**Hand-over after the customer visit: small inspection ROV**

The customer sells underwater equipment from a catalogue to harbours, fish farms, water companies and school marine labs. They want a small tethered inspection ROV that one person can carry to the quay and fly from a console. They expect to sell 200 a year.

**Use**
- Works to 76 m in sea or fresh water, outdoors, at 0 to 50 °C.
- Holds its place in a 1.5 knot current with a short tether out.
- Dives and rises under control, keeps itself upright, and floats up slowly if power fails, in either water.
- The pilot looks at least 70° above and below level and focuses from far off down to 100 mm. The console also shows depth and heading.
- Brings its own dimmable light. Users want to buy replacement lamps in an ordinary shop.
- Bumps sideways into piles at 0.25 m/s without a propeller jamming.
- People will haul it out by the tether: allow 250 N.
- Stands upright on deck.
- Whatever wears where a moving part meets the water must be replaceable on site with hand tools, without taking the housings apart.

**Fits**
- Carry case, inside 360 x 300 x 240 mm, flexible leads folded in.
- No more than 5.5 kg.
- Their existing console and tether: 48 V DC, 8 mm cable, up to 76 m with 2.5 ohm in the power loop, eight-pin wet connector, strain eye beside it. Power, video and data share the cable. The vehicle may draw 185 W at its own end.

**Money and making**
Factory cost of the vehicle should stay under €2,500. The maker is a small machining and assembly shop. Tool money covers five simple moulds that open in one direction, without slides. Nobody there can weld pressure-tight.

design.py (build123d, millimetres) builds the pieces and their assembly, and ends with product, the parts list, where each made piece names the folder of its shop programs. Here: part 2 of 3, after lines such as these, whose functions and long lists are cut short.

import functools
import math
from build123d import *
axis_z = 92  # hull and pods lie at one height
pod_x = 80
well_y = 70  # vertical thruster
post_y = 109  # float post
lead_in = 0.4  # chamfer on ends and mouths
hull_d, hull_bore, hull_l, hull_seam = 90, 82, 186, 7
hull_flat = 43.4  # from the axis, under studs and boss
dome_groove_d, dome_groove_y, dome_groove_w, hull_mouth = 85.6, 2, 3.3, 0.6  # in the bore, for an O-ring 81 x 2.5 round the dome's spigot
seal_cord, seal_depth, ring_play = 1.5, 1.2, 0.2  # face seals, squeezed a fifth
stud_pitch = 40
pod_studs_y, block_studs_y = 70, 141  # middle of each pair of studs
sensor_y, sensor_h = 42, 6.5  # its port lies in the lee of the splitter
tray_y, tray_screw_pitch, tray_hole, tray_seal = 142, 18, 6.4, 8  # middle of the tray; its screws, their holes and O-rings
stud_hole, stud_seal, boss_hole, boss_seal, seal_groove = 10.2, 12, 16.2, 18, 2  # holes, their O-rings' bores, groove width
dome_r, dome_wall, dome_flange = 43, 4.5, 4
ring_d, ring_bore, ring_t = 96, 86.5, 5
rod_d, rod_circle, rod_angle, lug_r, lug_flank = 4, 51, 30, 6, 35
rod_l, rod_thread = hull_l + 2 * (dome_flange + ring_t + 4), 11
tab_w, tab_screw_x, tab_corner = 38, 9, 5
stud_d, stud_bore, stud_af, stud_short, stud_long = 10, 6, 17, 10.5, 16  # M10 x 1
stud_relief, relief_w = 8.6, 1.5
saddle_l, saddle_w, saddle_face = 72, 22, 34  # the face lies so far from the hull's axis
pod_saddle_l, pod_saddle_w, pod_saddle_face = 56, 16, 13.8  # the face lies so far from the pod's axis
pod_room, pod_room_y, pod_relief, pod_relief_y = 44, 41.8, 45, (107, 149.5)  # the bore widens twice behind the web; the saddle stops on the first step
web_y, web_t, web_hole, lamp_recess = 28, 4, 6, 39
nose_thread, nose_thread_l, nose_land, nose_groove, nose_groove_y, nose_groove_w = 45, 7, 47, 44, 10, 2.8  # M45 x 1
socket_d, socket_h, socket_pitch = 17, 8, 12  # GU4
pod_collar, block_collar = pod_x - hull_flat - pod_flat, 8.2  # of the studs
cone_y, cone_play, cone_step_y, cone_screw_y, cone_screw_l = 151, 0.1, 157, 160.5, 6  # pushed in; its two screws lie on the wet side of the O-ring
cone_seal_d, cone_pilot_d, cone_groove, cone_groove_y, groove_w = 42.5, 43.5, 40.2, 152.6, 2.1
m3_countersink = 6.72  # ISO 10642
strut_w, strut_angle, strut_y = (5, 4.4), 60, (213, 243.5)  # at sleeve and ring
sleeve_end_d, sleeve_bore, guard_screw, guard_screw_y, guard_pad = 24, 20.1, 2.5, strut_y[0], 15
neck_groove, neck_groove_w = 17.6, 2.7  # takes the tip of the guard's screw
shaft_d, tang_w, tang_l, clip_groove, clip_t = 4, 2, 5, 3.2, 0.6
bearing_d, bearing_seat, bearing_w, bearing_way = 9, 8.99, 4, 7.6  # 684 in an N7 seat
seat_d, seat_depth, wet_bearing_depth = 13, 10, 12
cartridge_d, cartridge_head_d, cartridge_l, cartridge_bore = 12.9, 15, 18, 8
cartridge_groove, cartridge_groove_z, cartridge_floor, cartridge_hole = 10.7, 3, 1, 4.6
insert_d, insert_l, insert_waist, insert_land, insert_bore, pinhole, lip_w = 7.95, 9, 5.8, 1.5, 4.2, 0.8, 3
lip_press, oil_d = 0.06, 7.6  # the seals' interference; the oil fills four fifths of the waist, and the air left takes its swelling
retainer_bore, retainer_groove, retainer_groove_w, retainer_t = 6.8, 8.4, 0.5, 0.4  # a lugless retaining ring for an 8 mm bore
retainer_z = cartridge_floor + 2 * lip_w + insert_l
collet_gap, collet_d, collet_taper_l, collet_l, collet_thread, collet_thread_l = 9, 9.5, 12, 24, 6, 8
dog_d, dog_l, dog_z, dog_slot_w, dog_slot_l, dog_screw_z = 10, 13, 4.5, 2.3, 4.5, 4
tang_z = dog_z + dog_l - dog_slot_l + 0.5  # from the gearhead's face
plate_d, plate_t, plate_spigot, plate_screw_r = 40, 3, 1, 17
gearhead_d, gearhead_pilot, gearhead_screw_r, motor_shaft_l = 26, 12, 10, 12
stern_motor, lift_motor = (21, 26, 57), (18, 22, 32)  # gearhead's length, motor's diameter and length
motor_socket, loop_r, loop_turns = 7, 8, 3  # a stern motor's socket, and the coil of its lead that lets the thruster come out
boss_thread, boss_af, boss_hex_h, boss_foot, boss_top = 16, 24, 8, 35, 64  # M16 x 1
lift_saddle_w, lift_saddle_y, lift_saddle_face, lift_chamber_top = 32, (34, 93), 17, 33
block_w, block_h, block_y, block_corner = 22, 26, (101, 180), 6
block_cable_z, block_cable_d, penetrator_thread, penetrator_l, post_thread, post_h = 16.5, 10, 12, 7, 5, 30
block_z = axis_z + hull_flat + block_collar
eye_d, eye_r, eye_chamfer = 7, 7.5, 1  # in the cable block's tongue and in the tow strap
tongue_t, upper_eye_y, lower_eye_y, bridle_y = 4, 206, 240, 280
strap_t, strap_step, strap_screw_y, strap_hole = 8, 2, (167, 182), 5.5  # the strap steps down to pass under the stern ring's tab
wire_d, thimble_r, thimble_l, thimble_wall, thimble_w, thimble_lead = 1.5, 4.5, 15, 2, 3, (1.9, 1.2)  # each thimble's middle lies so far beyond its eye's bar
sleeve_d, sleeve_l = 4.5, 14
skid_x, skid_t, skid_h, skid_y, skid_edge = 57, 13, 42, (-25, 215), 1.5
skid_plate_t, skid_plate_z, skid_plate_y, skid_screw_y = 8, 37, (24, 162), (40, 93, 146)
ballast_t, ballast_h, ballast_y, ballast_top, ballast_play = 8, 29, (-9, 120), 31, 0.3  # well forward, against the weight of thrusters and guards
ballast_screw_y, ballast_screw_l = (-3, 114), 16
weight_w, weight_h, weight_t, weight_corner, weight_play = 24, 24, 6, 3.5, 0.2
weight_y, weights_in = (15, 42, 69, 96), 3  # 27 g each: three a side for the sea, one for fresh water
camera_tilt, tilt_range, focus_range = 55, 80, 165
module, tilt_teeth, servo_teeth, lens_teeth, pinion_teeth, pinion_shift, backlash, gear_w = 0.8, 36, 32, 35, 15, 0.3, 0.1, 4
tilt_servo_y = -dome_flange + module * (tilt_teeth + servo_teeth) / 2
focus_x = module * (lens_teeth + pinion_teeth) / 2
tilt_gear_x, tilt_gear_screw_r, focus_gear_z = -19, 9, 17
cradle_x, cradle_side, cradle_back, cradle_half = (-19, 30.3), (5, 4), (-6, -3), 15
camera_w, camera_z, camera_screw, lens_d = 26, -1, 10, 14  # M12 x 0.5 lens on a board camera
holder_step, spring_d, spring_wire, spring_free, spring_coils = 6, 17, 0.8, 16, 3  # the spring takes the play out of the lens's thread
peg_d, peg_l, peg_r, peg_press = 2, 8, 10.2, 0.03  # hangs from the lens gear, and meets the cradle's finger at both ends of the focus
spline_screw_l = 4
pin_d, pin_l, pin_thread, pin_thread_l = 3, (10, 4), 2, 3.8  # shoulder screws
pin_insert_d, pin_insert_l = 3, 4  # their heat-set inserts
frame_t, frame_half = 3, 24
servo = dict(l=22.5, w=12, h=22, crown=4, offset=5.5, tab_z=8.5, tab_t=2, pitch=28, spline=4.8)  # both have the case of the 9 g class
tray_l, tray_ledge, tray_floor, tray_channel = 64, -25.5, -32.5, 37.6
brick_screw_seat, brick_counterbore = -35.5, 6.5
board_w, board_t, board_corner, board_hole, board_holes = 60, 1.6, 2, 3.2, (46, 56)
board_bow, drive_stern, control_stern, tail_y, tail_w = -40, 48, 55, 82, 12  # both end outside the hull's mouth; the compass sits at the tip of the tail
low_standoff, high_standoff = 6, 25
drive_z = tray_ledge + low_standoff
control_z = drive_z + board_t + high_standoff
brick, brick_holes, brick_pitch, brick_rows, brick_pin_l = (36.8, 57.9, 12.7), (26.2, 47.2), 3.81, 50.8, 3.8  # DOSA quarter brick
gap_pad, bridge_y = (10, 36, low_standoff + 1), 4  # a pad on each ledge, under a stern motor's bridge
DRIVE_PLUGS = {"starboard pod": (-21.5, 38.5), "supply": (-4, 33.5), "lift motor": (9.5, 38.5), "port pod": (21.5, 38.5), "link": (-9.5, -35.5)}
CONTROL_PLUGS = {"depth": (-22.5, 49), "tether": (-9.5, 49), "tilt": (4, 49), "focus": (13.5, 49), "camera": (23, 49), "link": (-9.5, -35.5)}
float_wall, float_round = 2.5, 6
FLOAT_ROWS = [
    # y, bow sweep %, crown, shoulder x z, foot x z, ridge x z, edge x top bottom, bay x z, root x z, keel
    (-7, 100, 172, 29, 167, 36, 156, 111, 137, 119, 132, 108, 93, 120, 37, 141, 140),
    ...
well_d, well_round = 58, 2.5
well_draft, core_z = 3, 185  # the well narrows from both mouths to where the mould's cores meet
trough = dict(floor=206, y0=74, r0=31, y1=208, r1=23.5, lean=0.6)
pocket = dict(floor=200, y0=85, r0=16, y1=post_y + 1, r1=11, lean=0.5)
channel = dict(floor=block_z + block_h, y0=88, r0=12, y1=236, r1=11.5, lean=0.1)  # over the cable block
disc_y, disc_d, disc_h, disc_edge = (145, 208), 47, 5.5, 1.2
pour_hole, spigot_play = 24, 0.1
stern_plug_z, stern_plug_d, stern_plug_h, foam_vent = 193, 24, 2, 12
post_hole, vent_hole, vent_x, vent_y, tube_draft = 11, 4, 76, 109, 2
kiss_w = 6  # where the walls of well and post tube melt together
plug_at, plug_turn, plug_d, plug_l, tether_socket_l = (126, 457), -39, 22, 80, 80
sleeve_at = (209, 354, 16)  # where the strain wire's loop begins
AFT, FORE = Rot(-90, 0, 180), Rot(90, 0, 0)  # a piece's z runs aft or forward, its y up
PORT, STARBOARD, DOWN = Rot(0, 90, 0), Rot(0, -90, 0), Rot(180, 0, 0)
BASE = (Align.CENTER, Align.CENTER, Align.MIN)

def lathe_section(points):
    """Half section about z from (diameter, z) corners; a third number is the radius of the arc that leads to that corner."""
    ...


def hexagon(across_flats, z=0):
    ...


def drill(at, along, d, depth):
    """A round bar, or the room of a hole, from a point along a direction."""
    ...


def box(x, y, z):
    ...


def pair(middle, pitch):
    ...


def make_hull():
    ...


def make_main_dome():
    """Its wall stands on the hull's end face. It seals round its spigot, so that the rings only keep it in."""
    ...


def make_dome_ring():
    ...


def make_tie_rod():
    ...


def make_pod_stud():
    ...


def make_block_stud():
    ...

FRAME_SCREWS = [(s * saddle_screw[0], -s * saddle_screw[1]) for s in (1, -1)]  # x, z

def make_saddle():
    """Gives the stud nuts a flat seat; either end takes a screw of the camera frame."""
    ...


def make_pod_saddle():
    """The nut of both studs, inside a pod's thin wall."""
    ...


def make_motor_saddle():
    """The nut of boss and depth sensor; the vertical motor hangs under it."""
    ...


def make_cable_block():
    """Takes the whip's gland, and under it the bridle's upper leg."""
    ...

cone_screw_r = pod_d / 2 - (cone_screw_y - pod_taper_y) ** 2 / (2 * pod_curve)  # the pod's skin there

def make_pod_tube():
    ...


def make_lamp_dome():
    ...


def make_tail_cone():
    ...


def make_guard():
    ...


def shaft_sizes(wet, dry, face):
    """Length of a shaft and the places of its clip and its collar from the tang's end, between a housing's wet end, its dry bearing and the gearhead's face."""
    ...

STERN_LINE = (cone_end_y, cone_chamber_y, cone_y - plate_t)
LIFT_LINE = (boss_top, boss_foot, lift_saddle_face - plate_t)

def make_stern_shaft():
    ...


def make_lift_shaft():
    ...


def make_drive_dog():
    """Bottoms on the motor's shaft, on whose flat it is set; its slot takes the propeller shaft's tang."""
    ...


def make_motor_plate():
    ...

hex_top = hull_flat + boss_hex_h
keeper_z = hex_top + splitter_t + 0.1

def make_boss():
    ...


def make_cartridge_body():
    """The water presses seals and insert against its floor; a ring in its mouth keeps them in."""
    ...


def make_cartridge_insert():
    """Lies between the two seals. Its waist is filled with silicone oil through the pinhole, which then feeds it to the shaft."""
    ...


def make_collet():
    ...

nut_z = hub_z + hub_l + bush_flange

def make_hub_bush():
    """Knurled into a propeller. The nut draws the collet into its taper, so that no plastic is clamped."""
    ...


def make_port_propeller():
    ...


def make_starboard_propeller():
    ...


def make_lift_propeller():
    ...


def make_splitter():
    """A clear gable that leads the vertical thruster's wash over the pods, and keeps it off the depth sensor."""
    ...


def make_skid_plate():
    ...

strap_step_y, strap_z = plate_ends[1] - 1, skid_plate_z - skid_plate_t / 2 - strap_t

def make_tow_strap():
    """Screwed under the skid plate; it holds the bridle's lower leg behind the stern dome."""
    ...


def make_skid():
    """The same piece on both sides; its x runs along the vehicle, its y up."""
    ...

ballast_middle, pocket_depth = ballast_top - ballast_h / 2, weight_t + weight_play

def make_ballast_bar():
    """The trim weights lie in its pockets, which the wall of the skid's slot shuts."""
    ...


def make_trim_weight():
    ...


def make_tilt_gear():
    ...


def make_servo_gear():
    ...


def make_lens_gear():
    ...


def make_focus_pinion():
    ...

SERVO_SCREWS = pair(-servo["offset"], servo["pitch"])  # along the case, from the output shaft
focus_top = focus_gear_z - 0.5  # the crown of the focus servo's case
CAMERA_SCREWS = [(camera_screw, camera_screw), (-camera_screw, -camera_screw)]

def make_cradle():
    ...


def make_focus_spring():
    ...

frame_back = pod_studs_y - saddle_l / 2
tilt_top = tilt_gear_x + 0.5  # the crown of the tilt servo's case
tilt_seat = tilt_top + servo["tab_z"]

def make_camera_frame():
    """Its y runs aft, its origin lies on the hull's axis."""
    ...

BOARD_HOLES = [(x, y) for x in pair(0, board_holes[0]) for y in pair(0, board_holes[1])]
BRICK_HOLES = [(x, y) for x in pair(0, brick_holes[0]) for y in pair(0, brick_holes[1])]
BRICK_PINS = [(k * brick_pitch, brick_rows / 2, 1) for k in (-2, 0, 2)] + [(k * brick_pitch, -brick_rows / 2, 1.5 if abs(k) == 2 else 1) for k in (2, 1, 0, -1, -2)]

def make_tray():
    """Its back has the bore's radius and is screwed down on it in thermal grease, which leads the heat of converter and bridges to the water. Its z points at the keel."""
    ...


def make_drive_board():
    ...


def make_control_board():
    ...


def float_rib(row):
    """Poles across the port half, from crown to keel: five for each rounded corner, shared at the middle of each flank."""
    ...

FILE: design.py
def float_net(wall):
    """The ribs from bow to stern, closed at both ends where back and belly meet; with a wall, those of the room inside."""
    halfway = lambda a, b: [(p + q) / 2 for p, q in zip(a, b)]

    def shut(rib):
        middle, edge = halfway(rib, rib[::-1]), rib[len(rib) // 2]
        return [p - (edge - middle[11]) * (0.25 * (p.X / edge.X) ** 2) for p in middle]

    ribs = [float_rib(row) for row in FLOAT_ROWS]
    ribs = [shut(ribs[0]), *ribs, shut(ribs[-1])]
    net = ribs[:1] + [rib for before, after in zip(ribs, ribs[1:]) for rib in (halfway(before, after), after)]

    def bisector(a, b, c):
        """Along a corner, and the longer the sharper it is, so that the wall keeps its thickness there."""
        mean = ((b - a).normalized() + (c - b).normalized()) / 2
        return mean.normalized() / max(mean.length, 0.5)

    def inward(i, k):
        along = bisector(*(rib[k] for rib in net[i - 1:i + 2]))
        across = Vector(-1 if k else 1, 0, 0) if k in (0, len(net[i]) - 1) else bisector(*net[i][k - 1:k + 2])
        return along.cross(across).normalized() * along.length * across.length

    ribs = [[p + inward(i, k) * wall for k, p in enumerate(net[i])] for i in range(1, len(net) - 1)]
    return [shut(ribs[0]), *ribs, shut(ribs[-1])]


def float_skin(wall=0.0):
    net = float_net(wall)
    spans = [net[:2], *(net[i:i + 3] for i in range(1, len(net) - 3, 2)), net[-2:]]
    half = [Face.make_bezier_surface([rib[k:k + 5] for rib in span]) for span in spans for k in range(0, len(net[0]) - 1, 4)]
    return Solid(Shell(half + [face.mirror(Plane.YZ) for face in half]))


def recess(floor, y0, r0, y1, r1, lean, wall=0.0, way=1):
    """A drafted hollow between two round ends that opens upward, or downward with way -1."""
    def outline(z, grow):
        a = math.asin((r0 - r1) / (y1 - y0))
        p, q = (Vector((r + grow) * math.cos(a), y + (r + grow) * math.sin(a), z) for y, r in ((y0, r0), (y1, r1)))
        other = lambda v: Vector(-v.X, v.Y, z)
        return Wire([Edge.make_three_point_arc(other(p), (0, y0 - r0 - grow, z), p), Edge.make_line(p, q),
                     Edge.make_three_point_arc(q, (0, y1 + r1 + grow, z), other(q)), Edge.make_line(other(q), other(p))])

    grow, depth = wall * (math.hypot(1, lean) - lean), 24
    with BuildPart() as tool:
        add(Solid.make_loft([outline(floor - way * wall, grow), outline(floor + way * (depth - wall), grow + lean * depth)], ruled=True))
        fillet(tool.edges().group_by(Axis.Z)[0 if way > 0 else -1], (2 if way > 0 else 0.8) + wall)
    return tool.part


FLOAT_TUBES = [(0, post_y, core_z, post_hole), (-vent_x, vent_y, 158, vent_hole), (vent_x, vent_y, 158, vent_hole)]  # x, y, height where the mould's pins meet, bore there
stern_y = FLOAT_ROWS[-1][0]
well_waist = well_d - 2 * (trough["floor"] - core_z) * math.tan(math.radians(well_draft))


def float_tube(x, y, waist, d, draft=tube_draft, reach=24):
    """The room of a hole that is moulded through the float, drafted toward both mouths."""
    wide = d + 2 * reach * math.tan(math.radians(draft))
    section = lathe_section([(0, -reach), (wide, -reach), (d, 0), (wide, reach), (0, reach)])
    return Pos(x, y, waist) * Solid.revolve(section.face(), 360, Axis.Z)


@functools.cache
def float_body(wall=0.0):
    """The float as a solid, or with a wall the room inside it."""
    with BuildPart() as body:
        add(float_skin(wall))
        for hollow, blend in ((trough, 3), (pocket, 2)):
            add(recess(**hollow, wall=wall), mode=Mode.SUBTRACT)
            if not wall:
                fillet(body.edges(Select.NEW), blend)
        add(recess(**channel, wall=wall, way=-1), mode=Mode.SUBTRACT)
        add(float_tube(0, well_y, core_z, well_waist + 2 * wall, well_draft, 50), mode=Mode.SUBTRACT)
        if not wall:
            fillet([e for e in body.edges(Select.NEW) if e.center().Z > 190], well_round)
        add([float_tube(x, y, waist, d + 2 * wall) for x, y, waist, d in FLOAT_TUBES], mode=Mode.SUBTRACT)
        if wall:
            add(box(pair(0, kiss_w), (well_y, post_y), (channel["floor"], pocket["floor"])), mode=Mode.SUBTRACT)
    return body.part


FLOAT_OPENINGS = [((0, y, trough["floor"]), (0, 0, -1), pour_hole) for y in disc_y] + [((0, stern_y, stern_plug_z), (0, -1, 0), foam_vent)]


def make_float():
    """A shut skin but for two pouring holes and the foam's vent, which are welded over once the foam has set."""
    with BuildPart() as shell:
        add(float_body())
        add(float_body(float_wall), mode=Mode.SUBTRACT)
        add([drill(at, along, d, 2 * float_wall) for at, along, d in FLOAT_OPENINGS], mode=Mode.SUBTRACT)
    return shell.part


def make_float_core():
    return float_body(float_wall)


def weld_spigot(hole):
    """Centres a disc in its hole while it is spun; a little shorter than the wall."""
    d, l = hole - spigot_play, float_wall - 0.3
    return [(d - 2 * lead_in, -l), (d, lead_in - l), (d, 0)]


DISC = [*weld_spigot(pour_hole), (disc_d - 2 * disc_edge, 0), (disc_d, disc_edge), (disc_d, disc_h - disc_edge), (disc_d - 2 * disc_edge, disc_h)]
STERN_PLUG = [*weld_spigot(foam_vent), (stern_plug_d, 0), (stern_plug_d, stern_plug_h - 2 * lead_in), (stern_plug_d - 4 * lead_in, stern_plug_h)]


def welded_cap(profile):
    with BuildPart() as cap:
        revolve(lathe_section([(0, profile[0][1]), *profile, (0, profile[-1][1])]), Axis.Z)
    return cap.part


def make_float_disc():
    return welded_cap(DISC)


def make_stern_plug():
    return welded_cap(STERN_PLUG)


# ---------------------------------------------------------------- bought parts
def round_part(points, *hollows):
    with BuildPart() as part:
        revolve(lathe_section(points), Axis.Z)
        for hollow in hollows:
            add(hollow, mode=Mode.SUBTRACT)
    return part.part


def tube(bore, d, z0, z1):
    return round_part([(bore, z0), (d, z0), (d, z1), (bore, z1)])


def key_socket(across_flats, top, depth):
    return Solid.extrude(hexagon(across_flats, top).face(), (0, 0, -depth))


def cap_screw(d, length):
    head, h, key = {2: (3.8, 2, 1.5), 3: (5.5, 3, 2.5)}[d]
    return round_part([(0, -length), (d, -length), (d, 0), (head, 0), (head, h - 0.3), (head - 0.6, h), (0, h)], key_socket(key, h, h / 2))


def button_screw(d, length):
    head, h, key = {3: (5.7, 1.65, 2), 4: (7.6, 2.2, 2.5), 5: (9.5, 2.75, 3)}[d]
    return round_part([(0, -length), (d, -length), (d, 0), (head, 0), (head, 0.15 * h), (key * 1.25, h, -0.75 * head), (0, h)], key_socket(key, h, 0.6 * h))


def countersunk_screw(length):
    return round_part([(0, -length), (3, -length), (3, (3 - m3_countersink) / 2), (m3_countersink, 0), (0, 0)], key_socket(2, 0, 1.1))


def flange_screw(length):
    """M6 button head with a collar, ISO 7380-2."""
    return round_part([(0, -length), (6, -length), (6, 0), (13.6, 0), (13.6, 1.2), (10, 1.2), (5, 3.3, -7), (0, 3.3)], key_socket(4, 3.3, 2))


def shoulder_screw(length):
    """Its shoulder stands on z = 0."""
    return round_part([(0, -pin_thread_l), (pin_thread, -pin_thread_l), (pin_thread, 0), (pin_d, 0), (pin_d, length), (5, length), (5, length + 2), (0, length + 2)], key_socket(2, length + 2, 1.3))


def tapping_screw(length):
    cross = [box((-1.1, 1.1), (-0.25, 0.25), (0.8, 2)), box((-0.25, 0.25), (-1.1, 1.1), (0.8, 2))]
    return round_part([(0, -length), (0.4, -length), (2.2, 1.8 - length), (2.2, 0), (4.2, 0), (4.2, 1.05), (2.8, 1.8), (0, 1.8)], *cross)


def set_screw(d, length):
    return round_part([(0, -length), (d - 0.7, -length), (d, 0.35 - length), (d, 0), (0, 0)], key_socket(d / 2, 0, 1.5))


def nut(d, across_flats, h):
    with BuildPart() as part:
        extrude(hexagon(across_flats), h)
        revolve(lathe_section([(d, 0), (across_flats, 0), (across_flats * 1.2, 0.06 * across_flats), (across_flats * 1.2, h - 0.06 * across_flats), (across_flats, h), (d, h)]), Axis.Z, mode=Mode.INTERSECT)
    return part.part


def acorn_nut(d):
    across_flats, cap = {4: (7, 6.6), 6: (10, 9.5)}[d]
    with BuildPart() as part:
        add(nut(d, across_flats, 0.8 * d))
        revolve(lathe_section([(d, 0.8 * d), (cap, 0.8 * d), (cap, 2 * d - cap / 2), (0, 2 * d, -cap / 2), (0, 1.2 * d), (d, 1.2 * d)]), Axis.Z)
    return part.part


def standoff(d, across_flats, h, stud):
    """Hexagonal, with a stud below and a thread above."""
    with BuildPart() as part:
        extrude(hexagon(across_flats), h)
        add(drill((0, 0, 0), (0, 0, -1), d, stud))
        add(drill((0, 0, h), (0, 0, -1), d, min(h - 1, 2.4 * d)), mode=Mode.SUBTRACT)
    return part.part


def o_ring(bore, cord=seal_cord):
    with BuildPart() as ring:
        Torus((bore + cord) / 2, cord / 2)
    return ring.part


def bearing_outer_ring():
    """With its two shields."""
    return round_part([(7.4, 0), (bearing_d, 0), (bearing_d, bearing_w), (7.4, bearing_w), (7.4, bearing_w - 0.3), (5.7, bearing_w - 0.3), (5.7, 0.3), (7.4, 0.3)])


def e_clip():
    return round_part([(clip_groove, 0), (7, 0), (7, clip_t), (clip_groove, clip_t)], box((0, 4), (-1.35, 1.35), (0, clip_t)))


def retainer():
    return round_part([(retainer_bore, 0), (retainer_groove, 0), (retainer_groove, retainer_t), (retainer_bore, retainer_t)], box((0, 5), (-0.9, 0.9), (0, retainer_t)))


def gear_motor(gearhead_l, motor_d, motor_l):
    """Its face lies at z = 0, the leads at the far end."""
    end = -gearhead_l - motor_l
    body = [(0, end), (motor_d - 2, end), (motor_d - 0.4, end + 1), (motor_d - 0.4, -gearhead_l), (gearhead_d, -gearhead_l), (gearhead_d, 0), (gearhead_pilot, 0), (gearhead_pilot, 2), (shaft_d + 0.1, 2), (shaft_d + 0.1, -8), (0, -8)]
    return round_part(body, *[drill((x, 0, 0), (0, 0, -1), 3, 5) for x in (-gearhead_screw_r, gearhead_screw_r)])


def plugged_gear_motor(gearhead_l, motor_d, motor_l):
    """With a two-pole socket on its far end."""
    with BuildPart() as unit:
        add(gear_motor(gearhead_l, motor_d, motor_l))
        with Locations((0, 0, -gearhead_l - motor_l)):
            Box(motor_socket, motor_socket, motor_socket, align=(Align.CENTER, Align.CENTER, Align.MAX))
    return unit.part


def gear_motor_shaft():
    return round_part([(0, -8), (shaft_d, -8), (shaft_d, motor_shaft_l), (0, motor_shaft_l)], box((-2, 2), (1.5, 2), (dog_z, motor_shaft_l)))


def servo_case(l, w, h, crown, offset, tab_z, tab_t, pitch, spline):
    """The output stands on z = 0, the case hangs under it along y."""
    with BuildPart() as case:
        with Locations((0, -offset, -crown - h)):
            Box(w, l, h, align=BASE)
        with Locations((0, -offset, -tab_z - tab_t)):
            Box(w, pitch + 4.5, tab_t, align=BASE)
        with Locations((0, 0, -crown)):
            Cylinder(w / 2 - 0.3, crown, align=BASE)
        add([drill((0, y, -tab_z), (0, 0, -1), 2.3, tab_t) for y in pair(-offset, pitch)], mode=Mode.SUBTRACT)
        add(drill((0, 0, 0), (0, 0, -1), spline + 0.1, 5), mode=Mode.SUBTRACT)
    return case.part


def board_camera():
    with BuildPart() as camera:
        Box(camera_w, camera_w, 1.6, align=BASE)
        with GridLocations(2 * camera_screw, 2 * camera_screw, 2, 2):
            Hole(1.2)
        revolve(lathe_section([(0, 1.6), (17, 1.6), (17, holder_step), (15, holder_step), (15, 14), (12, 14), (12, 4), (0, 4)]), Axis.Z)
        with Locations((0, 0, -2)):
            Box(8, 4, 2, align=BASE)
    return camera.part


def halogen_lamp():
    """MR11 on GU4 pins; z runs aft from the socket's face."""
    with BuildPart() as lamp:
        revolve(lathe_section([(0, 0), (0, -12), (10, -12), (31, -30, 34), (35, -30), (35, -28), (33, -28), (12, -9, -34), (10, 0)]), Axis.Z)
        revolve(lathe_section([(0, -12), (0, -24), (5, -22), (5, -12)]), Axis.Z)
        add([drill((x, 0, 0), (0, 0, 1), 1, 6) for x in (-2, 2)])
    return lamp.part


def lamp_socket():
    holes = [drill((x, 0, 0), (0, 0, 1), 1, 6.5) for x in (-2, 2)]
    holes += [drill((0, y, 0), (0, 0, 1), d, depth) for y in pair(0, socket_pitch) for d, depth in ((2.3, socket_h), (4.2, 3))]
    return round_part([(0, 0), (socket_d, 0), (socket_d, socket_h), (0, socket_h)], *holes)


def hex_fitting(thread, thread_l, across_flats, hex_h, cap_d, cap_h, bore, bore_l):
    with BuildPart() as fitting:
        extrude(hexagon(across_flats), hex_h)
        revolve(lathe_section([(0, -thread_l), (thread, -thread_l), (thread, hex_h), (cap_d, hex_h), (cap_d, cap_h - 1), (cap_d - 2, cap_h), (0, cap_h)]), Axis.Z)
        add(drill((0, 0, cap_h), (0, 0, -1), bore, bore_l), mode=Mode.SUBTRACT)
    return fitting.part


def float_screw():
    with BuildPart() as screw:
        revolve(lathe_section([(0, -10), (post_thread, -10), (post_thread, 0), (9, 0), (9, 1.5), (5, 3.5), (0, 3.5)]), Axis.Z)
        with BuildSketch(Plane.YZ):
            with Locations((0, 7.5)):
                SlotOverall(15, 10)
        extrude(amount=0.9, both=True)
    return screw.part


def ballast_screw():
    with BuildPart() as screw:
        revolve(lathe_section([(0, -ballast_screw_l), (4, -ballast_screw_l), (4, 0), (10, 0), (10, 3), (9, 3.6), (0, 3.6)]), Axis.Z)
        with PolarLocations(5.2, 12):
            Cylinder(0.6, 4, align=BASE, mode=Mode.SUBTRACT)
    return screw.part


def quick_link():
    with BuildPart() as link:
        with BuildSketch(mode=Mode.PRIVATE) as loop:
            SlotOverall(36, 15)
        path = loop.sketch.wire()
        with BuildSketch(Plane(path @ 0, z_dir=path % 0)):
            Circle(1.5)
        sweep(path=path)
        add(drill((-6, 7.5, 0), (1, 0, 0), 6, 12))
    return link.part


def thimble():
    """With the wire that lies in its groove; its point looks along z."""
    def drop(r, tip):
        y, z = r * math.sqrt(1 - (r / tip) ** 2), r * r / tip
        with BuildSketch(Plane.YZ, mode=Mode.PRIVATE) as outline:
            with BuildLine():
                Polyline((y, z), (0, tip), (-y, z))
                ThreePointArc((-y, z), (0, -r), (y, z))
            make_face()
        return outline.sketch

    outer_r = thimble_r + thimble_wall
    with BuildPart() as part:
        extrude(drop(outer_r, thimble_l), thimble_w / 2, both=True)
        extrude(drop(thimble_r, thimble_l * thimble_r / outer_r), thimble_w / 2, both=True, mode=Mode.SUBTRACT)
    return part.part


def spline_screw():
    """M2, with a collar."""
    return round_part([(0, -spline_screw_l), (2, -spline_screw_l), (2, 0), (7, 0), (7, 0.5), (3.8, 0.5), (2.6, 1.6), (0, 1.6)], key_socket(1.3, 1.6, 0.9))


def power_brick():
    """Its baseplate stands on z = 0."""
    with BuildPart() as unit:
        Box(*brick, align=BASE)
        add([drill((x, y, 0), (0, 0, 1), 3, 6) for x, y in BRICK_HOLES], mode=Mode.SUBTRACT)
        add([drill((x, y, brick[2]), (0, 0, 1), d, brick_pin_l) for x, y, d in BRICK_PINS])
    return unit.part


def desiccant():
    with BuildPart() as pack:
        Box(20, 18, 9, align=(Align.CENTER, Align.CENTER, Align.MAX))
        fillet(pack.edges().filter_by(Axis.Y), 2)
    return pack.part


# ---------------------------------------------------------------- leads
stud_lane, side_lane, u_turn_y, plug_rise = 1.35, 34.4, 206, 14.5  # off a stud's axis, beside the boards, in the stern dome, over the control board


def lead(d, finish, *corners, start=()):
    """A cable along corners that are measured from the hull's axis, each bent to 3.3 diameters' radius; start: points before them on a moving body."""
    points, through = [Vector(x, y, z + axis_z) for x, y, z in corners], list(start)
    ways = [(b - a).normalized() for a, b in zip(points, points[1:])]
    stations = [(points[0], ways[0])]
    for point, before, after in zip(points[1:], ways, ways[1:]):
        back = 3.3 * d * math.tan(math.radians(before.get_angle(after)) / 2)
        stations += [(point - before * back, before), (point + after * back, after)]
    through += [["frame", [round(v, 2) for v in p], [round(v, 3) for v in way]] for p, way in stations + [(points[-1], ways[-1])]]
    return {"d": d, "finish": finish, "through": through}


def service_loop(s):
    """A stern motor's lead from its socket, in a coil across the pod, up to where it heads for the front stud."""
    start, end = cone_y - plate_t - stern_motor[0] - stern_motor[2] - motor_socket / 2, pair(pod_studs_y, stud_pitch)[0]
    steps, slope, points = 6 * loop_turns, (end - start) / (2 * math.pi * loop_r * loop_turns), []
    for k in range(steps):
        sin, cos = math.sin(k * math.pi / 3), math.cos(k * math.pi / 3)
        place = (s * (pod_x - loop_r * sin), start + (end - start) * k / steps, axis_z + stud_lane + loop_r * (1 - cos))
        points.append(["frame", [round(v, 2) for v in place], [round(v, 3) for v in (-s * cos, slope, sin)]])
    return points


def to_control(name):
    """The last three corners of a lead: aft over the control board, and down into its plug."""
    (x, y), top = CONTROL_PLUGS[name], control_z + board_t
    return (x, tray_y + board_bow + 4, top + plug_rise), (x, tray_y + y, top + plug_rise), (x, tray_y + y, top)


def to_drive(name, side, z, shift=0.0):
    """The last three corners of a lead: aft along the hull's side into the stern dome, across, and forward into its plug."""
    (x, y), plug_z = DRIVE_PLUGS[name], drive_z + board_t + 3.4
    return (side * side_lane, u_turn_y, z), (x + shift, u_turn_y, plug_z), (x + shift, tray_y + y + 6, plug_z)


def thread(male, d, pitch, start, end):
    return {"male": male, "d": d, "pitch": pitch, "from": list(start), "to": list(end)}


if __name__ == "__main__":
    SIDES = (1, -1)  # port, starboard
    AXIS = Pos(0, 0, axis_z)
    OUT = {1: PORT, -1: STARBOARD}
    PODS = [Pos(s * pod_x, 0, axis_z) * AFT * Rot(0, 0, 90 - 90 * s) for s in SIDES]
    LINES = [(Pos(s * pod_x, 0, axis_z) * AFT, *STERN_LINE) for s in SIDES] + [(Pos(0, well_y, axis_z), *LIFT_LINE)]
    WET = [line * Pos(0, 0, wet) for line, wet, dry, face in LINES]
    FACE = [line * Pos(0, 0, face) * Rot(0, 0, turn) for (line, wet, dry, face), turn in zip(LINES, (90, 90, 0))]
    BEARINGS = [line * Pos(0, 0, z) for line, wet, dry, face in LINES for z in (dry, wet - wet_bearing_depth - bearing_w)]
    CLIPS = [line * Pos(0, 0, face + tang_z + shaft_sizes(wet, dry, face)[1] - clip_t / 2) for line, wet, dry, face in LINES]
    CARTRIDGES = [wet * Pos(0, 0, -seat_depth) for wet in WET]
    COLLETS = [wet * Pos(0, 0, collet_gap) for wet in WET]
    STUDS = [Pos(s * hull_flat, y, axis_z) * OUT[s] for s in SIDES for y in pair(pod_studs_y, stud_pitch)] + [Pos(0, y, axis_z + hull_flat) for y in pair(block_studs_y, stud_pitch)]
    COLLARS = [pod_collar] * 4 + [block_collar] * 2
    ENDS = [AXIS * FORE, Pos(0, hull_l, axis_z) * AFT]
    RODS = [Pos(s * rod_circle * math.cos(math.radians(rod_angle)), 0, axis_z + s * rod_circle * math.sin(math.radians(rod_angle))) for s in SIDES]
    GUARDS = [line[0] * Rot(0, 0, turn) for line, turn in zip(LINES, (-strut_angle, strut_angle - 90))]
    SKIDS = [Plane((s * skid_x, 0, 0), x_dir=(0, 1, 0), z_dir=(1, 0, 0)).location for s in SIDES]
    SENSOR = Pos(0, sensor_y, axis_z + hull_flat)
    CRADLE = Pos(0, -dome_flange, axis_z) * Rot(90 - camera_tilt, 0, 0)
    PIVOTS = [CRADLE * Pos(x, 0, 0) * way for x, way in zip(cradle_x, (STARBOARD, PORT))]
    TILT_GEAR = CRADLE * Pos(tilt_gear_x, 0, 0) * STARBOARD * Rot(0, 0, 90)
    TILT_SERVO = Plane((tilt_top, tilt_servo_y, axis_z), x_dir=(0, -1, 0), z_dir=(-1, 0, 0)).location
    FOCUS_SERVO = CRADLE * Pos(focus_x, 0, focus_top)
    BOARDS = Pos(0, tray_y, axis_z)
    KEEL = [Pos(0, y, axis_z - hull_flat) * DOWN for y in pair(tray_y, tray_screw_pitch)]
    PLUG = Pos(*plug_at, plug_d / 2) * Rot(0, 0, plug_turn) * PORT
    LINK = PLUG * Pos(1.5, -6, plug_l + tether_socket_l + 9) * Rot(0, 0, 90) * Rot(0, 25, 0)
    ring_faces = (-dome_flange - ring_t, hull_l + dome_flange + ring_t)
    apex, eye_bar, loop_end = Vector(0, bridle_y, axis_z), (eye_d / 2 + eye_r) / 2, (LINK * Pos(-16.5, 0, 0)).position
    BARS = [Vector(0, upper_eye_y + eye_bar, block_z + tongue_t / 2), Vector(0, lower_eye_y + eye_bar, strap_z + (strap_t - strap_step) / 2)]
    LEGS = [Plane(bar, x_dir=(1, 0, 0), z_dir=apex - bar).location * Pos(0, 0, beyond) for bar, beyond in zip(BARS, thimble_lead)]
    SLEEVES = [*[leg * Pos(0, 0, thimble_l + 1) for leg in LEGS], Pos(apex) * AFT, Plane(sleeve_at, z_dir=loop_end - Vector(sleeve_at)).location]

    stud, saddle, dome, ring, rod, pod, cone, guard = make_pod_stud(), make_saddle(), make_main_dome(), make_dome_ring(), make_tie_rod(), make_pod_tube(), make_tail_cone(), make_guard()

    lamp_dome, plate, dog, stern_shaft, collet, cartridge, insert = make_lamp_dome(), make_motor_plate(), make_drive_dog(), make_stern_shaft(), make_collet(), make_cartridge_body(), make_cartridge_insert()
    skid, ballast, weight, disc = make_skid(), make_ballast_bar(), make_trim_weight(), make_float_disc()
    block_stud, pod_saddle, bush = make_block_stud(), make_pod_saddle(), make_hub_bush()
    m3_cap, m3_button, m3_short, m4_tab, m4_skid, tapping = cap_screw(3, 8), button_screw(3, 8), button_screw(3, 6), button_screw(4, 12), button_screw(4, 20), tapping_screw(6.5)
    stud_ring, stud_nut, rod_nut, prop_nut, clip = o_ring(stud_seal), nut(stud_d, 16, 5), acorn_nut(rod_d), acorn_nut(collet_thread), e_clip()
    inner_ring, outer_ring, lip_seal = tube(shaft_d, 5.6, 0, bearing_w), bearing_outer_ring(), tube(shaft_d, cartridge_bore + lip_press, 0, lip_w)
    motor, motor_shaft, lamp, socket = plugged_gear_motor(*stern_motor), gear_motor_shaft(), halogen_lamp(), lamp_socket()
    socket_y, spline_top = web_y - socket_h, gear_w + 0.5

    assembly = Compound(children=[
        AXIS * AFT * make_hull(),  # Hull tube-1
        *[end * dome for end in ENDS],  # Main dome
        *[end * Pos(0, 0, -dome_groove_y - dome_groove_w / 2) * o_ring(81, 2.5) for end in ENDS],  # Dome O-ring
        *[Pos(0, y, axis_z) * FORE * ring for y in (-dome_flange, ring_faces[1])],  # Dome ring
        *[place * Pos(0, (hull_l - rod_l) / 2, 0) * AFT * rod for place in RODS],  # Tie rod
        *[place * Pos(0, y, 0) * way * rod_nut for y, way in zip(ring_faces, (FORE, AFT)) for place in RODS],  # Rod nut
        *[place * stud for place in STUDS[:4]],  # Pod stud
        *[place * block_stud for place in STUDS[4:]],  # Block stud
        *[place * Pos(0, 0, z) * stud_ring for place, collar in zip(STUDS, COLLARS) for z in (-seal_depth / 2, collar + seal_depth / 2)],  # Stud O-ring
        *[place * Pos(0, 0, saddle_face - hull_flat) * DOWN * stud_nut for place in STUDS],  # Stud nut
        *[place * saddle for place in (Pos(0, pod_studs_y, axis_z) * PORT, Pos(0, pod_studs_y, axis_z) * STARBOARD, Pos(0, block_studs_y, axis_z))],  # Saddle
        SENSOR * hex_fitting(stud_d, 11, 17, 5, 14, sensor_h, 3, 2),  # Depth sensor-1
        SENSOR * Pos(0, 0, -seal_depth / 2) * stud_ring,  # Sensor O-ring-1
        Pos(0, 0, block_z) * make_cable_block(),  # Cable block-1
        Pos(0, block_y[1], block_z + block_cable_z) * AFT * hex_fitting(penetrator_thread, penetrator_l, 15, 6, 14, 20, 8, 27),  # Cable penetrator-1
        *[place * pod for place in PODS],  # Pod tube
        *[Pos(s * pod_x, pod_studs_y, axis_z) * OUT[-s] * pod_saddle for s in SIDES],  # Pod saddle
        *[place * lamp_dome for place in PODS],  # Lamp dome
        *[place * Pos(0, 0, nose_groove_y + nose_groove_w / 2) * o_ring(nose_groove, 2) for place in PODS],  # Lamp O-ring
        *[place * Pos(0, 0, socket_y) * socket for place in PODS],  # Lamp socket
        *[place * Pos(0, y, socket_y + 3) * DOWN * cap_screw(2, 8) for place in PODS for y in pair(0, socket_pitch)],  # Socket screw
        *[place * Pos(0, 0, socket_y) * lamp for place in PODS],  # Halogen lamp
        *[line[0] * cone for line in LINES[:2]],  # Tail cone
        *[line[0] * Pos(0, 0, cone_groove_y + groove_w / 2) * o_ring(40) for line in LINES[:2]],  # Cone O-ring
        *[Pos(s * pod_x, cone_screw_y, axis_z) * way * Pos(0, 0, cone_screw_r) * countersunk_screw(cone_screw_l) for s in SIDES for way in (Pos(), DOWN)],  # Cone screw
        *[place * guard for place in GUARDS],  # Propeller guard
        *[place * Rot(0, 0, -45) * Pos(neck_groove / 2 + 6, 0, guard_screw_y) * PORT * set_screw(guard_screw, 6) for place in GUARDS],  # Guard screw
        LINES[2][0] * make_motor_saddle(),  # Motor saddle-1
        LINES[2][0] * make_boss(),  # Shaft boss-1
        LINES[2][0] * Pos(0, 0, hull_flat - seal_depth / 2) * o_ring(boss_seal),  # Boss O-ring-1
        Pos(0, 0, axis_z + hex_top) * make_splitter(),  # Flow splitter-1
        LINES[2][0] * Pos(0, 0, keeper_z + 0.8) * o_ring(boss_seal),  # Keeper ring-1
        *[place * motor for place in FACE[:2]],  # Stern motor
        *[place * motor_shaft for place in FACE[:2]],  # Stern motor shaft
        FACE[2] * gear_motor(*lift_motor),  # Lift motor-1
        FACE[2] * motor_shaft,  # Lift motor shaft-1
        *[place * plate for place in FACE],  # Motor plate
        *[place * Pos(x, 0, plate_t + plate_spigot) * m3_button for place in FACE for x in (-gearhead_screw_r, gearhead_screw_r)],  # Gearhead screw
        *[place * Pos(0, y, 0) * DOWN * m3_cap for place in FACE for y in (-plate_screw_r, plate_screw_r)],  # Plate screw
        *[place * Pos(0, 0, dog_z) * dog for place in FACE],  # Drive dog
        *[place * Pos(0, 5.5, dog_z + dog_screw_z) * Rot(-90, 0, 0) * set_screw(3, 4) for place in FACE],  # Dog screw
        *[place * Pos(0, 0, tang_z) * stern_shaft for place in FACE[:2]],  # Stern shaft
        FACE[2] * Pos(0, 0, tang_z) * make_lift_shaft(),  # Lift shaft-1
        *[place * inner_ring for place in BEARINGS],  # Bearing inner ring
        *[place * outer_ring for place in BEARINGS],  # Bearing outer ring
        *[place * clip for place in CLIPS],  # Shaft clip
        *[place * cartridge for place in CARTRIDGES],  # Cartridge body
        *[place * Pos(0, 0, cartridge_floor + lip_w) * insert for place in CARTRIDGES],  # Cartridge insert
        *[place * Pos(0, 0, cartridge_floor + z) * lip_seal for place in CARTRIDGES for z in (0, lip_w + insert_l)],  # Lip seal
        *[place * Pos(0, 0, cartridge_floor + lip_w) * tube(insert_waist, oil_d, insert_land, insert_l - insert_land) for place in CARTRIDGES],  # Cartridge oil
        *[place * Pos(0, 0, retainer_z) * retainer() for place in CARTRIDGES],  # Seal retainer
        *[place * Pos(0, 0, cartridge_groove_z + groove_w / 2) * o_ring(10.5) for place in CARTRIDGES],  # Cartridge O-ring
        *[place * collet for place in COLLETS],  # Collet
        COLLETS[0] * Rot(0, 0, -5) * make_port_propeller(),  # Port propeller-1
        COLLETS[1] * Rot(0, 0, 60) * make_starboard_propeller(),  # Starboard propeller-1
        COLLETS[2] * make_lift_propeller(),  # Lift propeller-1
        *[place * bush for place in COLLETS],  # Hub bush
        *[place * Pos(0, 0, nut_z) * prop_nut for place in COLLETS],  # Propeller nut
        AXIS * make_camera_frame(),  # Camera frame-1
        *[Pos(x, frame_back - frame_t, axis_z + z) * FORE * m3_cap for x, z in FRAME_SCREWS],  # Frame screw
        CRADLE * make_cradle(),  # Camera cradle-1
        *[place * tube(pin_thread, pin_insert_d, -pin_insert_l, 0) for place in PIVOTS],  # Pivot insert
        PIVOTS[0] * shoulder_screw(pin_l[0]),  # Long pivot screw-1
        PIVOTS[1] * shoulder_screw(pin_l[1]),  # Short pivot screw-1
        TILT_GEAR * make_tilt_gear(),  # Tilt gear-1
        *[TILT_GEAR * Pos(x, 0, gear_w) * tapping_screw(9.5) for x in (-tilt_gear_screw_r, tilt_gear_screw_r)],  # Gear screw
        TILT_SERVO * servo_case(**servo),  # Tilt servo-1
        TILT_SERVO * tube(0, servo["spline"], -5, gear_w + 0.3),  # Tilt servo spline-1
        TILT_SERVO * Pos(0, 0, 0.5) * make_servo_gear(),  # Servo gear-1
        *[Pos(tilt_seat + servo["tab_t"], tilt_servo_y, axis_z + z) * PORT * tapping for z in SERVO_SCREWS],  # Servo screw
        CRADLE * Pos(0, 0, camera_z) * board_camera(),  # Camera-1
        *[CRADLE * Pos(x, y, camera_z + 1.6) * tapping for x, y in CAMERA_SCREWS],  # Camera screw
        CRADLE * round_part([(0, 6), (12, 6), (12, 14), (lens_d, 14), (lens_d, 27), (11, 27), (9, 25), (0, 26.5, -8)]),  # Camera lens-1
        CRADLE * Pos(0, 0, focus_gear_z) * make_lens_gear(),  # Lens gear-1
        CRADLE * Pos(peg_r, 0, focus_gear_z + gear_w - peg_l) * tube(0, peg_d, 0, peg_l),  # Stop peg-1
        CRADLE * Pos(0, 0, camera_z + holder_step) * make_focus_spring(),  # Focus spring-1
        FOCUS_SERVO * servo_case(**servo),  # Focus servo-1
        FOCUS_SERVO * round_part([(0, -5), (servo["spline"], -5), (servo["spline"], spline_top), (2, spline_top), (2, spline_top - 5), (0, spline_top - 5)]),  # Focus servo spline-1
        FOCUS_SERVO * Pos(0, 0, 0.5) * make_focus_pinion(),  # Focus pinion-1
        FOCUS_SERVO * Pos(0, 0, spline_top) * spline_screw(),  # Pinion screw-1
        *[FOCUS_SERVO * Pos(0, y, -servo["tab_z"]) * tapping for y in SERVO_SCREWS],  # Servo screw
        BOARDS * Rot(0, 180, 0) * make_tray(),  # Tray-1
        *[place * Pos(0, 0, -seal_depth / 2) * o_ring(tray_seal) for place in KEEL],  # Tray O-ring
        *[place * flange_screw(10) for place in KEEL],  # Tray screw
        BOARDS * Pos(0, 0, tray_floor) * power_brick(),  # Converter-1
        *[BOARDS * Pos(x, y, brick_screw_seat) * DOWN * m3_button for x, y in BRICK_HOLES],  # Converter screw
        *[BOARDS * Pos(x, y, tray_ledge) * standoff(3, 5.5, low_standoff, 6) for x, y in BOARD_HOLES],  # Low standoff
        *[BOARDS * Pos(s * (tray_channel + board_w) / 4, 0, tray_ledge) * Box(*gap_pad, align=BASE) for s in SIDES],  # Gap pad
        BOARDS * Pos(0, 0, drive_z) * make_drive_board(),  # Drive board-1
        *[BOARDS * Pos(x, y, drive_z + board_t) * standoff(3, 5.5, high_standoff, 6) for x, y in BOARD_HOLES],  # High standoff
        BOARDS * Pos(0, 0, control_z) * make_control_board(),  # Control board-1
        *[BOARDS * Pos(x, y, control_z + board_t) * m3_short for x, y in BOARD_HOLES],  # Board screw
        Pos(-saddle_face, pod_studs_y, axis_z) * STARBOARD * desiccant(),  # Desiccant-1
        Pos(0, 0, skid_plate_z) * make_skid_plate(),  # Skid plate-1
        *[Pos(x, y, skid_plate_z) * way * m4_tab for y, way in zip(ring_faces, (FORE, AFT)) for x in (-tab_screw_x, tab_screw_x)],  # Tab screw
        *[place * skid for place in SKIDS],  # Skid
        *[Pos(s * (skid_x + skid_t / 2), y, skid_plate_z) * OUT[s] * m4_skid for s in SIDES for y in skid_screw_y],  # Skid screw
        *[place * ballast for place in SKIDS],  # Ballast bar
        *[place * Pos(y, ballast_middle - weight_play, ballast_t / 2 - pocket_depth) * weight for place in SKIDS for y in weight_y[:weights_in]],  # Trim weight
        *[Pos(s * skid_x, y, skid_h) * ballast_screw() for s in SIDES for y in ballast_screw_y],  # Ballast screw
        Pos(0, 0, strap_z) * make_tow_strap(),  # Tow strap-1
        *[Pos(0, y, strap_z) * DOWN * button_screw(5, 16) for y in strap_screw_y],  # Anchor screw
        *[leg * thimble() for leg in LEGS],  # Thimble
        *[place * tube(wire_d, sleeve_d, 0, sleeve_l) for place in SLEEVES],  # Wire sleeve
        Pos(0, post_y, block_z + block_h) * standoff(post_thread, 8, post_h, 8),  # Float post-1
        Pos() * make_float(),  # Float-1
        Pos() * make_float_core(),  # Float core-1
        *[Pos(0, y, trough["floor"]) * disc for y in disc_y],  # Float disc
        Pos(0, stern_y, stern_plug_z) * AFT * make_stern_plug(),  # Stern plug-1
        Pos(0, post_y, pocket["floor"]) * tube(5.3, 15, 0, 1.2),  # Float washer-1
        Pos(0, post_y, pocket["floor"] + 1.2) * float_screw(),  # Float screw-1
        PLUG * round_part([(0, 0), (11, 0), (15, 22), (plug_d - 2, 22), (plug_d, 24), (plug_d, plug_l - 2), (plug_d - 2, plug_l), (16, plug_l), (16, plug_l - 12), (0, plug_l - 12)]),  # Tether plug-1
        PLUG * Pos(0, 0, plug_l) * round_part([(0, -10), (16, -10), (16, 0), (19, 0), (19, tether_socket_l - 12), (14, tether_socket_l), (0, tether_socket_l)]),  # Tether socket-1
        LINK * quick_link(),  # Quick link-1
    ])

    def copies(name, *numbers):
        return [f"{name}-{n}" for n in numbers]

    def put(names, way=None, travel=30, **more):
        return {"put": [names] if isinstance(names, str) else names, **({"from": list(way), "travel": travel} if way else {}), **more}

    def group(name, steps, *how, **more):
        return [{"group": name, "steps": steps}, put("@" + name, *how, **more)]

    def scaled(way, k):
        return [k * v for v in way]

    def bearing(n):
        return [f"Bearing inner ring-{n}", f"Bearing outer ring-{n}"]

    aft, fore, up, down = (0, 1, 0), (0, -1, 0), (0, 0, 1), (0, 0, -1)
    sight, camera_up = (list((CRADLE * Pos(way)).position - CRADLE.position) for way in (up, aft))
    THRUSTERS = {  # number, the way to the wet end, the clips' and the set screw's way, shaft, motor, propeller
        "port": (1, aft, (1, 0, 0), (1, 0, 0), "Stern shaft-1", ("Stern motor-1", "Stern motor shaft-1"), "Port propeller-1"),
        "starboard": (2, aft, (1, 0, 0), (1, 0, 0), "Stern shaft-2", ("Stern motor-2", "Stern motor shaft-2"), "Starboard propeller-1"),
        "lift": (3, up, (-1, 0, 0), aft, "Lift shaft-1", ("Lift motor-1", "Lift motor shaft-1"), "Lift propeller-1"),
    }
    HOUSINGS = ("Tail cone-1", "Tail cone-2", "Shaft boss-1")

    def shaft_steps(name, housing):
        """The wet bearing is pressed onto the bare shaft by its inner ring, and then into the housing by its outer ring.
        The dry bearing goes in under a sleeve that bears on both rings, while an anvil backs the housing and the shaft's wet end."""
        n, wet, clip_way, _, bar, _, _ = THRUSTERS[name]
        dry = scaled(wet, -1)
        return [put(housing), *group(f"{name} shaft", [put(bar), put(bearing(2 * n), dry, 60)], wet, 90),
                put(bearing(2 * n - 1), dry, 50), put(f"Shaft clip-{n}", path=[scaled(clip_way, 6.5), scaled(dry, 50)])]

    def motor_steps(name):
        n, wet, _, screw_way, _, unit, _ = THRUSTERS[name]
        steps = [put(list(unit)), put(f"Motor plate-{n}", wet), put(copies("Gearhead screw", 2 * n - 1, 2 * n), wet), put(f"Drive dog-{n}", wet), put(f"Dog screw-{n}", screw_way, 10)]
        return [*group(f"{name} motor", steps, scaled(wet, -1), 30), put(copies("Plate screw", 2 * n - 1, 2 * n), scaled(wet, -1), 90)]

    def propeller_steps(name):
        n, wet, *_, prop = THRUSTERS[name]
        steps = [put(f"Cartridge body-{n}"), put(f"Lip seal-{2 * n - 1}", wet), put(f"Cartridge insert-{n}", wet), put(f"Lip seal-{2 * n}", wet),
                 put(f"Seal retainer-{n}", wet), put(f"Cartridge oil-{n}", in_place="poured"), put(f"Cartridge O-ring-{n}", scaled(wet, -1))]
        return [*group(f"{name} cartridge", steps, wet, 45), put(f"Collet-{n}", wet), *group(f"{name} hub", [put(prop), put(f"Hub bush-{n}", wet)], wet), put(f"Propeller nut-{n}", wet)]

    def stud_steps(n, name, first, studs, last, out):
        """Pod or cable block: its two studs go in between its first and last steps; then onto the hull, with saddle and nuts inside."""
        inward, both, exit_way = scaled(out, -1), (2 * n - 1, 2 * n), scaled(aft if n == 3 else fore, 140)
        steps = [*first, put(copies("Stud O-ring", 4 * n - 2, 4 * n), inward), put(studs, inward), *last]
        return [put(copies("Stud O-ring", 4 * n - 3, 4 * n - 1), out), *group(name, steps, out, 30),
                put(f"Saddle-{n}", path=[scaled(inward, 14.5), exit_way]), put(copies("Stud nut", *both), path=[scaled(inward, 7), exit_way])]

    def pod_steps(name, s):
        n = THRUSTERS[name][0]
        thruster = [*shaft_steps(name, f"Tail cone-{n}"), put(f"Cone O-ring-{n}", fore), *motor_steps(name)]
        first = [put(f"Pod tube-{n}"), put(f"Pod saddle-{n}", path=[[4 * s, 0, 0], scaled(aft, 130)])]
        steps = [put(f"Lamp socket-{n}", fore, 40), put(copies("Socket screw", 2 * n - 1, 2 * n), fore, 45), put(f"Halogen lamp-{n}", fore), put(f"Lamp O-ring-{n}", fore),
                 put(f"Lamp dome-{n}", fore, 40), *group(f"{name} thruster", thruster, aft, 110), put(f"Cone screw-{2 * n - 1}", up, 10), put(f"Cone screw-{2 * n}", down, 10)]
        return stud_steps(n, f"{name} pod", first, copies("Pod stud", 2 * n - 1, 2 * n), steps, (s, 0, 0))

    cradle_steps = [put("Camera cradle-1"), put("Pivot insert-1", (-1, 0, 0)), put("Pivot insert-2", (1, 0, 0)),
                    put("Tilt gear-1", (-1, 0, 0)), put(copies("Gear screw", 1, 2), (-1, 0, 0)), put(["Camera-1", "Camera lens-1"], path=[scaled(sight, 0.5), scaled(camera_up, 35)]),
                    put(copies("Camera screw", 1, 2), sight), put(["Focus servo-1", "Focus servo spline-1"], sight), put(copies("Servo screw", 3, 4), sight), put("Focus spring-1", sight),
                    *group("lens gear", [put("Lens gear-1"), put("Stop peg-1", scaled(sight, -1))], sight), put("Focus pinion-1", sight), put("Pinion screw-1", sight)]
    camera_steps = [put("Camera frame-1"), *group("tilt servo", [put(["Tilt servo-1", "Tilt servo spline-1"]), put("Servo gear-1", (-1, 0, 0))], fore, 55), put(copies("Servo screw", 1, 2), (1, 0, 0), 55),
                    *group("cradle", cradle_steps, fore, 40), put("Long pivot screw-1", (-1, 0, 0)), put("Short pivot screw-1", (1, 0, 0))]
    tray_steps = [put("Tray-1"), put("Converter-1", up), put(copies("Converter screw", 1, 2, 3, 4), down), put(copies("Low standoff", 1, 2, 3, 4), up), put(copies("Gap pad", 1, 2), up),
                  put("Drive board-1", up), put(copies("High standoff", 1, 2, 3, 4), up), put("Control board-1", up), put(copies("Board screw", 1, 2, 3, 4), up)]
    skid_steps = [put("Skid plate-1"), put("Tow strap-1", down), put(copies("Anchor screw", 1, 2), down)]
    WEIGHTS = {n: copies("Trim weight", *range(weights_in * (n - 1) + 1, weights_in * n + 1)) for n in (1, 2)}
    for n, s in enumerate(SIDES, 1):
        skid_steps += [put(f"Skid-{n}", (s, 0, 0)), put(copies("Skid screw", 3 * n - 2, 3 * n - 1, 3 * n), (s, 0, 0)),
                       *group(f"ballast {n}", [put(f"Ballast bar-{n}"), put(WEIGHTS[n], (1, 0, 0))], down, 40), put(copies("Ballast screw", 2 * n - 1, 2 * n), up)]

    def made(folder, material, finish, **more):
        return {"folder": folder, "material": material, "finish": finish, **more}

    def bought(name, finish="stainless steel", **more):
        return {"bought": name, "finish": finish, **more}

    def stud_threads(collar):
        return [thread(True, stud_d, 1, (0, 0, -2 * relief_w), (0, 0, -stud_long)), thread(True, stud_d, 1, (0, 0, collar + relief_w), (0, 0, collar + stud_short))]

    def post_threads(d, pitch, h, stud_l):
        return [thread(True, d, pitch, (0, 0, 0), (0, 0, -stud_l)), thread(False, d, pitch, (0, 0, h), (0, 0, h - min(h - 1, 2.4 * d)))]

    def on_cradle(point, way):
        return ["camera cradle", [round(v, 2) for v in (CRADLE * Pos(*point)).position], [round(v, 3) for v in scaled(sight, way)]]

    def on_deck(place, way):
        return ["frame", [round(v, 1) for v in place], list(way)]

    def along(place, z):
        return ["frame", [round(v, 2) for v in (place * Pos(0, 0, z)).position], [round(v, 3) for v in place.z_axis.direction]]

    def fit(d, z, size, **more):
        """Limits on a round face about the piece's z."""
        return {"at": [d / 2, 0, z], "size": size, **more}

    ALU, BLACK_ALU, STAINLESS = "aluminium 6061-T6", "black anodised", "stainless steel 316"
    STERN_UNIT = "brushed gear motor 26 mm, 24 V 40 W, planetary gearhead 5.3:1 with stainless output shaft, with suppression capacitors and two-pole socket"
    LIFT_UNIT = "brushed gear motor 22 mm, 24 V 20 W, planetary gearhead 3.9:1 with stainless output shaft, with suppression capacitors"
    TILT_UNIT, FOCUS_UNIT = "servo 9 g, 5 V 0.2 N m, 180 degrees, with potentiometer", "serial bus servo 20 g, 5 V 0.3 N m, multi-turn, with magnetic encoder and settable torque limit"
    CAMERA_UNIT = "colour board camera 26 x 26, 570 lines, 5 V, with M12 x 0.5 lens"
    gearhead_taps = [thread(False, 3, 0.5, (x, 0, 0), (x, 0, -5)) for x in (-gearhead_screw_r, gearhead_screw_r)]
    front_stud, block_studs = pair(pod_studs_y, stud_pitch)[0], pair(block_studs_y, stud_pitch)
    cable_z, gland_y, servo_foot = block_z + block_cable_z - axis_z, block_y[1] - penetrator_l + 9, focus_top - servo["crown"] - servo["h"]
    link_x, link_y = DRIVE_PLUGS["link"][0], tray_y + DRIVE_PLUGS["link"][1]
    plug_way = [round(v, 3) for v in (PLUG * Pos(0, 0, 1)).position - PLUG.position]

    product = {
        "name": "Tethered underwater inspection ROV",
        "yearly": 200,
        "pieces": {
            "Hull tube": made("hull", ALU, BLACK_ALU),
            "Main dome": made("main_dome", "acrylic", "clear"),
            "Dome ring": made("dome_ring", ALU, BLACK_ALU),
            "Tie rod": made("tie_rod", STAINLESS, "stainless steel"),
            "Pod stud": made("pod_stud", ALU, BLACK_ALU, threads=stud_threads(pod_collar)),
            "Block stud": made("block_stud", ALU, BLACK_ALU, threads=stud_threads(block_collar)),
            "Pod saddle": made("pod_saddle", ALU, "aluminium", threads=[thread(False, stud_d, 1, (0, y, pod_room / 2), (0, y, pod_saddle_face)) for y in pair(0, stud_pitch)]),
            "Saddle": made("saddle", ALU, "aluminium"),
            "Motor saddle": made("motor_saddle", ALU, "aluminium", threads=[thread(False, boss_thread, 1, (0, 0, hull_bore / 2), (0, 0, lift_chamber_top))]),
            "Cable block": made("cable_block", ALU, BLACK_ALU, threads=[thread(False, stud_d, 1, (0, y, 0), (0, y, stud_short + 2)) for y in block_studs]),
            "Pod tube": made("pod_tube", ALU, BLACK_ALU, threads=[thread(True, nose_thread, 1, (0, 0, 0), (0, 0, nose_thread_l))]),
            "Lamp dome": made("lamp_dome", "PC", "frosted clear plastic", threads=[thread(False, nose_thread, 1, (0, 0, nose_thread_l - 1), (0, 0, 0))]),  # a high-heat grade, 160 C
            "Tail cone": made("tail_cone", ALU, BLACK_ALU),
            "Propeller guard": made("guard", "PA6-GF30", "black plastic"),
            "Shaft boss": made("boss", ALU, BLACK_ALU, threads=[thread(True, boss_thread, 1, (0, 0, boss_foot), (0, 0, hull_flat - relief_w))]),
            "Flow splitter": made("splitter", "PET", "clear"),
            "Motor plate": made("motor_plate", ALU, "aluminium"),
            "Drive dog": made("drive_dog", "phosphor bronze", "bronze"),  # between two stainless shafts: it neither galls nor corrodes if a seal weeps salt water
            "Stern shaft": made("stern_shaft", STAINLESS, "stainless steel"),
            "Lift shaft": made("lift_shaft", STAINLESS, "stainless steel"),
            "Cartridge body": made("cartridge_body", "acrylic", "clear"),
            "Cartridge insert": made("cartridge_insert", "brass C360", "brass"),
            "Collet": made("collet", STAINLESS, "stainless steel"),
            "Hub bush": made("hub_bush", STAINLESS, "stainless steel"),
            "Port propeller": made("port_propeller", "PA12", "black plastic"),
            "Starboard propeller": made("starboard_propeller", "PA12", "black plastic"),
            "Lift propeller": made("lift_propeller", "PA12", "black plastic"),
            "Camera frame": made("camera_frame", "PA12", "black plastic"),
            "Camera cradle": made("cradle", "PA12", "white plastic"),
            "Tilt gear": made("tilt_gear", "acetal (POM)", "black plastic"),
            "Servo gear": made("servo_gear", "acetal (POM)", "white plastic"),
            "Lens gear": made("lens_gear", "acetal (POM)", "black plastic"),
            "Focus pinion": made("focus_pinion", "acetal (POM)", "white plastic"),
            "Focus spring": made("focus_spring", "stainless steel 304", "stainless steel"),
            "Tray": made("tray", ALU, "aluminium"),
            "Drive board": made("drive_board", "FR4", "green plastic"),
            "Control board": made("control_board", "FR4", "green plastic"),
            "Skid plate": made("skid_plate", ALU, BLACK_ALU),
            "Tow strap": made("tow_strap", ALU, BLACK_ALU),
            "Skid": made("skid", "HDPE", "black plastic"),
            "Ballast bar": made("ballast_bar", STAINLESS, "stainless steel"),
            "Trim weight": made("trim_weight", STAINLESS, "stainless steel"),
            "Float": made("float", "HDPE", "#e6dc1e plastic"),
            "Float disc": made("float_disc", "HDPE", "#26292e plastic"),
            "Stern plug": made("stern_plug", "HDPE", "#26292e plastic"),
            "Float core": bought("closed-cell rigid polyurethane pouring foam, 160 kg/m3", "beige plastic", material="foam", grams=185),
            "Stern motor": bought(STERN_UNIT, "steel", grams=185, threads=gearhead_taps),
            "Stern motor shaft": bought(STERN_UNIT, grams=2),
            "Lift motor": bought(LIFT_UNIT, "steel", grams=100, threads=gearhead_taps),
            "Lift motor shaft": bought(LIFT_UNIT, grams=2),
            "Tilt servo": bought(TILT_UNIT, "black plastic", grams=8.5),
            "Tilt servo spline": bought(TILT_UNIT, "brass", grams=0.5),
            "Focus servo": bought(FOCUS_UNIT, "black plastic", grams=19.5),
            "Focus servo spline": bought(FOCUS_UNIT, "steel", grams=0.5, threads=[thread(False, 2, 0.4, (0, 0, spline_top), (0, 0, spline_top - 5))]),
            "Camera": bought(CAMERA_UNIT, "black plastic", grams=8, threads=[thread(False, 12, 0.5, (0, 0, 14), (0, 0, 4))]),
            "Camera lens": bought(CAMERA_UNIT, "black plastic", grams=5, threads=[thread(True, 12, 0.5, (0, 0, 14), (0, 0, 6))]),
            "Halogen lamp": bought("halogen reflector lamp MR11 GU4, 12 V 20 W", "chrome", material="glass", grams=14),
            "Lamp socket": bought("ceramic lamp socket GU4 with spring contacts", "white plastic", material="ceramic", grams=5),
            "Converter": bought("isolated DC-DC converter, quarter brick, 18-75 V to 24 V 240 W, negative enable, with baseplate", "black plastic", grams=65, threads=[thread(False, 3, 0.5, (x, y, 0), (x, y, 6)) for x, y in BRICK_HOLES]),
            "Depth sensor": bought("pressure sensor 10 bar, I2C, 3.3 V, M10 x 1", grams=18, threads=[thread(True, stud_d, 1, (0, 0, -2), (0, 0, -11))]),
            "Cable penetrator": bought("sealed cable gland M12 x 1 for 8 mm cable, 20 bar, with face seal", BLACK_ALU, grams=9, threads=[thread(True, penetrator_thread, 1, (0, 0, 0), (0, 0, -penetrator_l))]),
            "Tether plug": bought("underwater connector, 8 pins, plug with locking sleeve, 48 V 10 A", "black plastic", grams=32, threads=[thread(False, 16, 1.5, (0, 0, plug_l), (0, 0, plug_l - 12))]),
            "Tether socket": bought("underwater connector, 8 pins, socket, 48 V 10 A", "black plastic", grams=30, threads=[thread(True, 16, 1.5, (0, 0, 0), (0, 0, -10))]),
            "Quick link": bought("quick link 3 mm, stainless", grams=7),  # hooks into an eye of the tether, which is left off
            "Thimble": bought("thimble for 1.5 mm wire rope, stainless", grams=1.2),  # twisted open to pass through its eye; its groove is left off
            "Wire sleeve": bought("swage sleeve for 1.5 mm wire rope, stainless, under heat-shrink tube", "black plastic", grams=1.2),  # drawn round, with one bore
            "Gap pad": bought("thermal pad 36 x 10 x 7, 6 W/mK, self-adhesive", "grey rubber", material="silicone", grams=6),  # drawn free; the board presses it to 6
            "Desiccant": bought("silica gel sachet 2 g, self-adhesive", "white plastic", grams=2),
            "Lip seal": bought("spring-energised PTFE rotary seal 4 x 8 x 3, with stainless spring, 20 bar", "black plastic", material="PTFE", grams=0.2),  # its sprung lips are drawn as fitted
            "Seal retainer": bought("lugless retaining ring for an 8 mm bore, stainless", grams=0.06, flexible=True),
            "Cartridge oil": bought("silicone oil 350 cSt, 0.11 ml", "clear", material="silicone oil", grams=0.1),
            "Bearing inner ring": bought("BEARING 684"),
            "Bearing outer ring": bought("BEARING 684"),
            "Shaft clip": bought("DIN6799 3.2"),
            "Dome O-ring": bought("ORING 81x2.5", "black rubber", material="rubber NBR"),
            "Stud O-ring": bought("ORING 12x1.5", "black rubber", material="rubber NBR"),
            "Sensor O-ring": bought("ORING 12x1.5", "black rubber", material="rubber NBR"),
            "Tray O-ring": bought("ORING 8x1.5", "black rubber", material="rubber NBR"),
            "Boss O-ring": bought("ORING 18x1.5", "black rubber", material="rubber NBR"),
            "Cone O-ring": bought("ORING 40x1.5", "black rubber", material="rubber NBR"),
            "Cartridge O-ring": bought("ORING 10.5x1.5", "black rubber", material="rubber NBR"),
            "Keeper ring": bought("ORING 18x1.5", "black rubber", material="rubber EPDM"),
            "Lamp O-ring": bought("ORING 44x2", "#b0402e rubber", material="silicone"),
            "Rod nut": bought("DIN1587 M4"),
            "Propeller nut": bought("DIN1587 M6"),
            "Stud nut": bought("ISO4035 M10x1"),
            "Socket screw": bought("ISO4762 M2x8"),
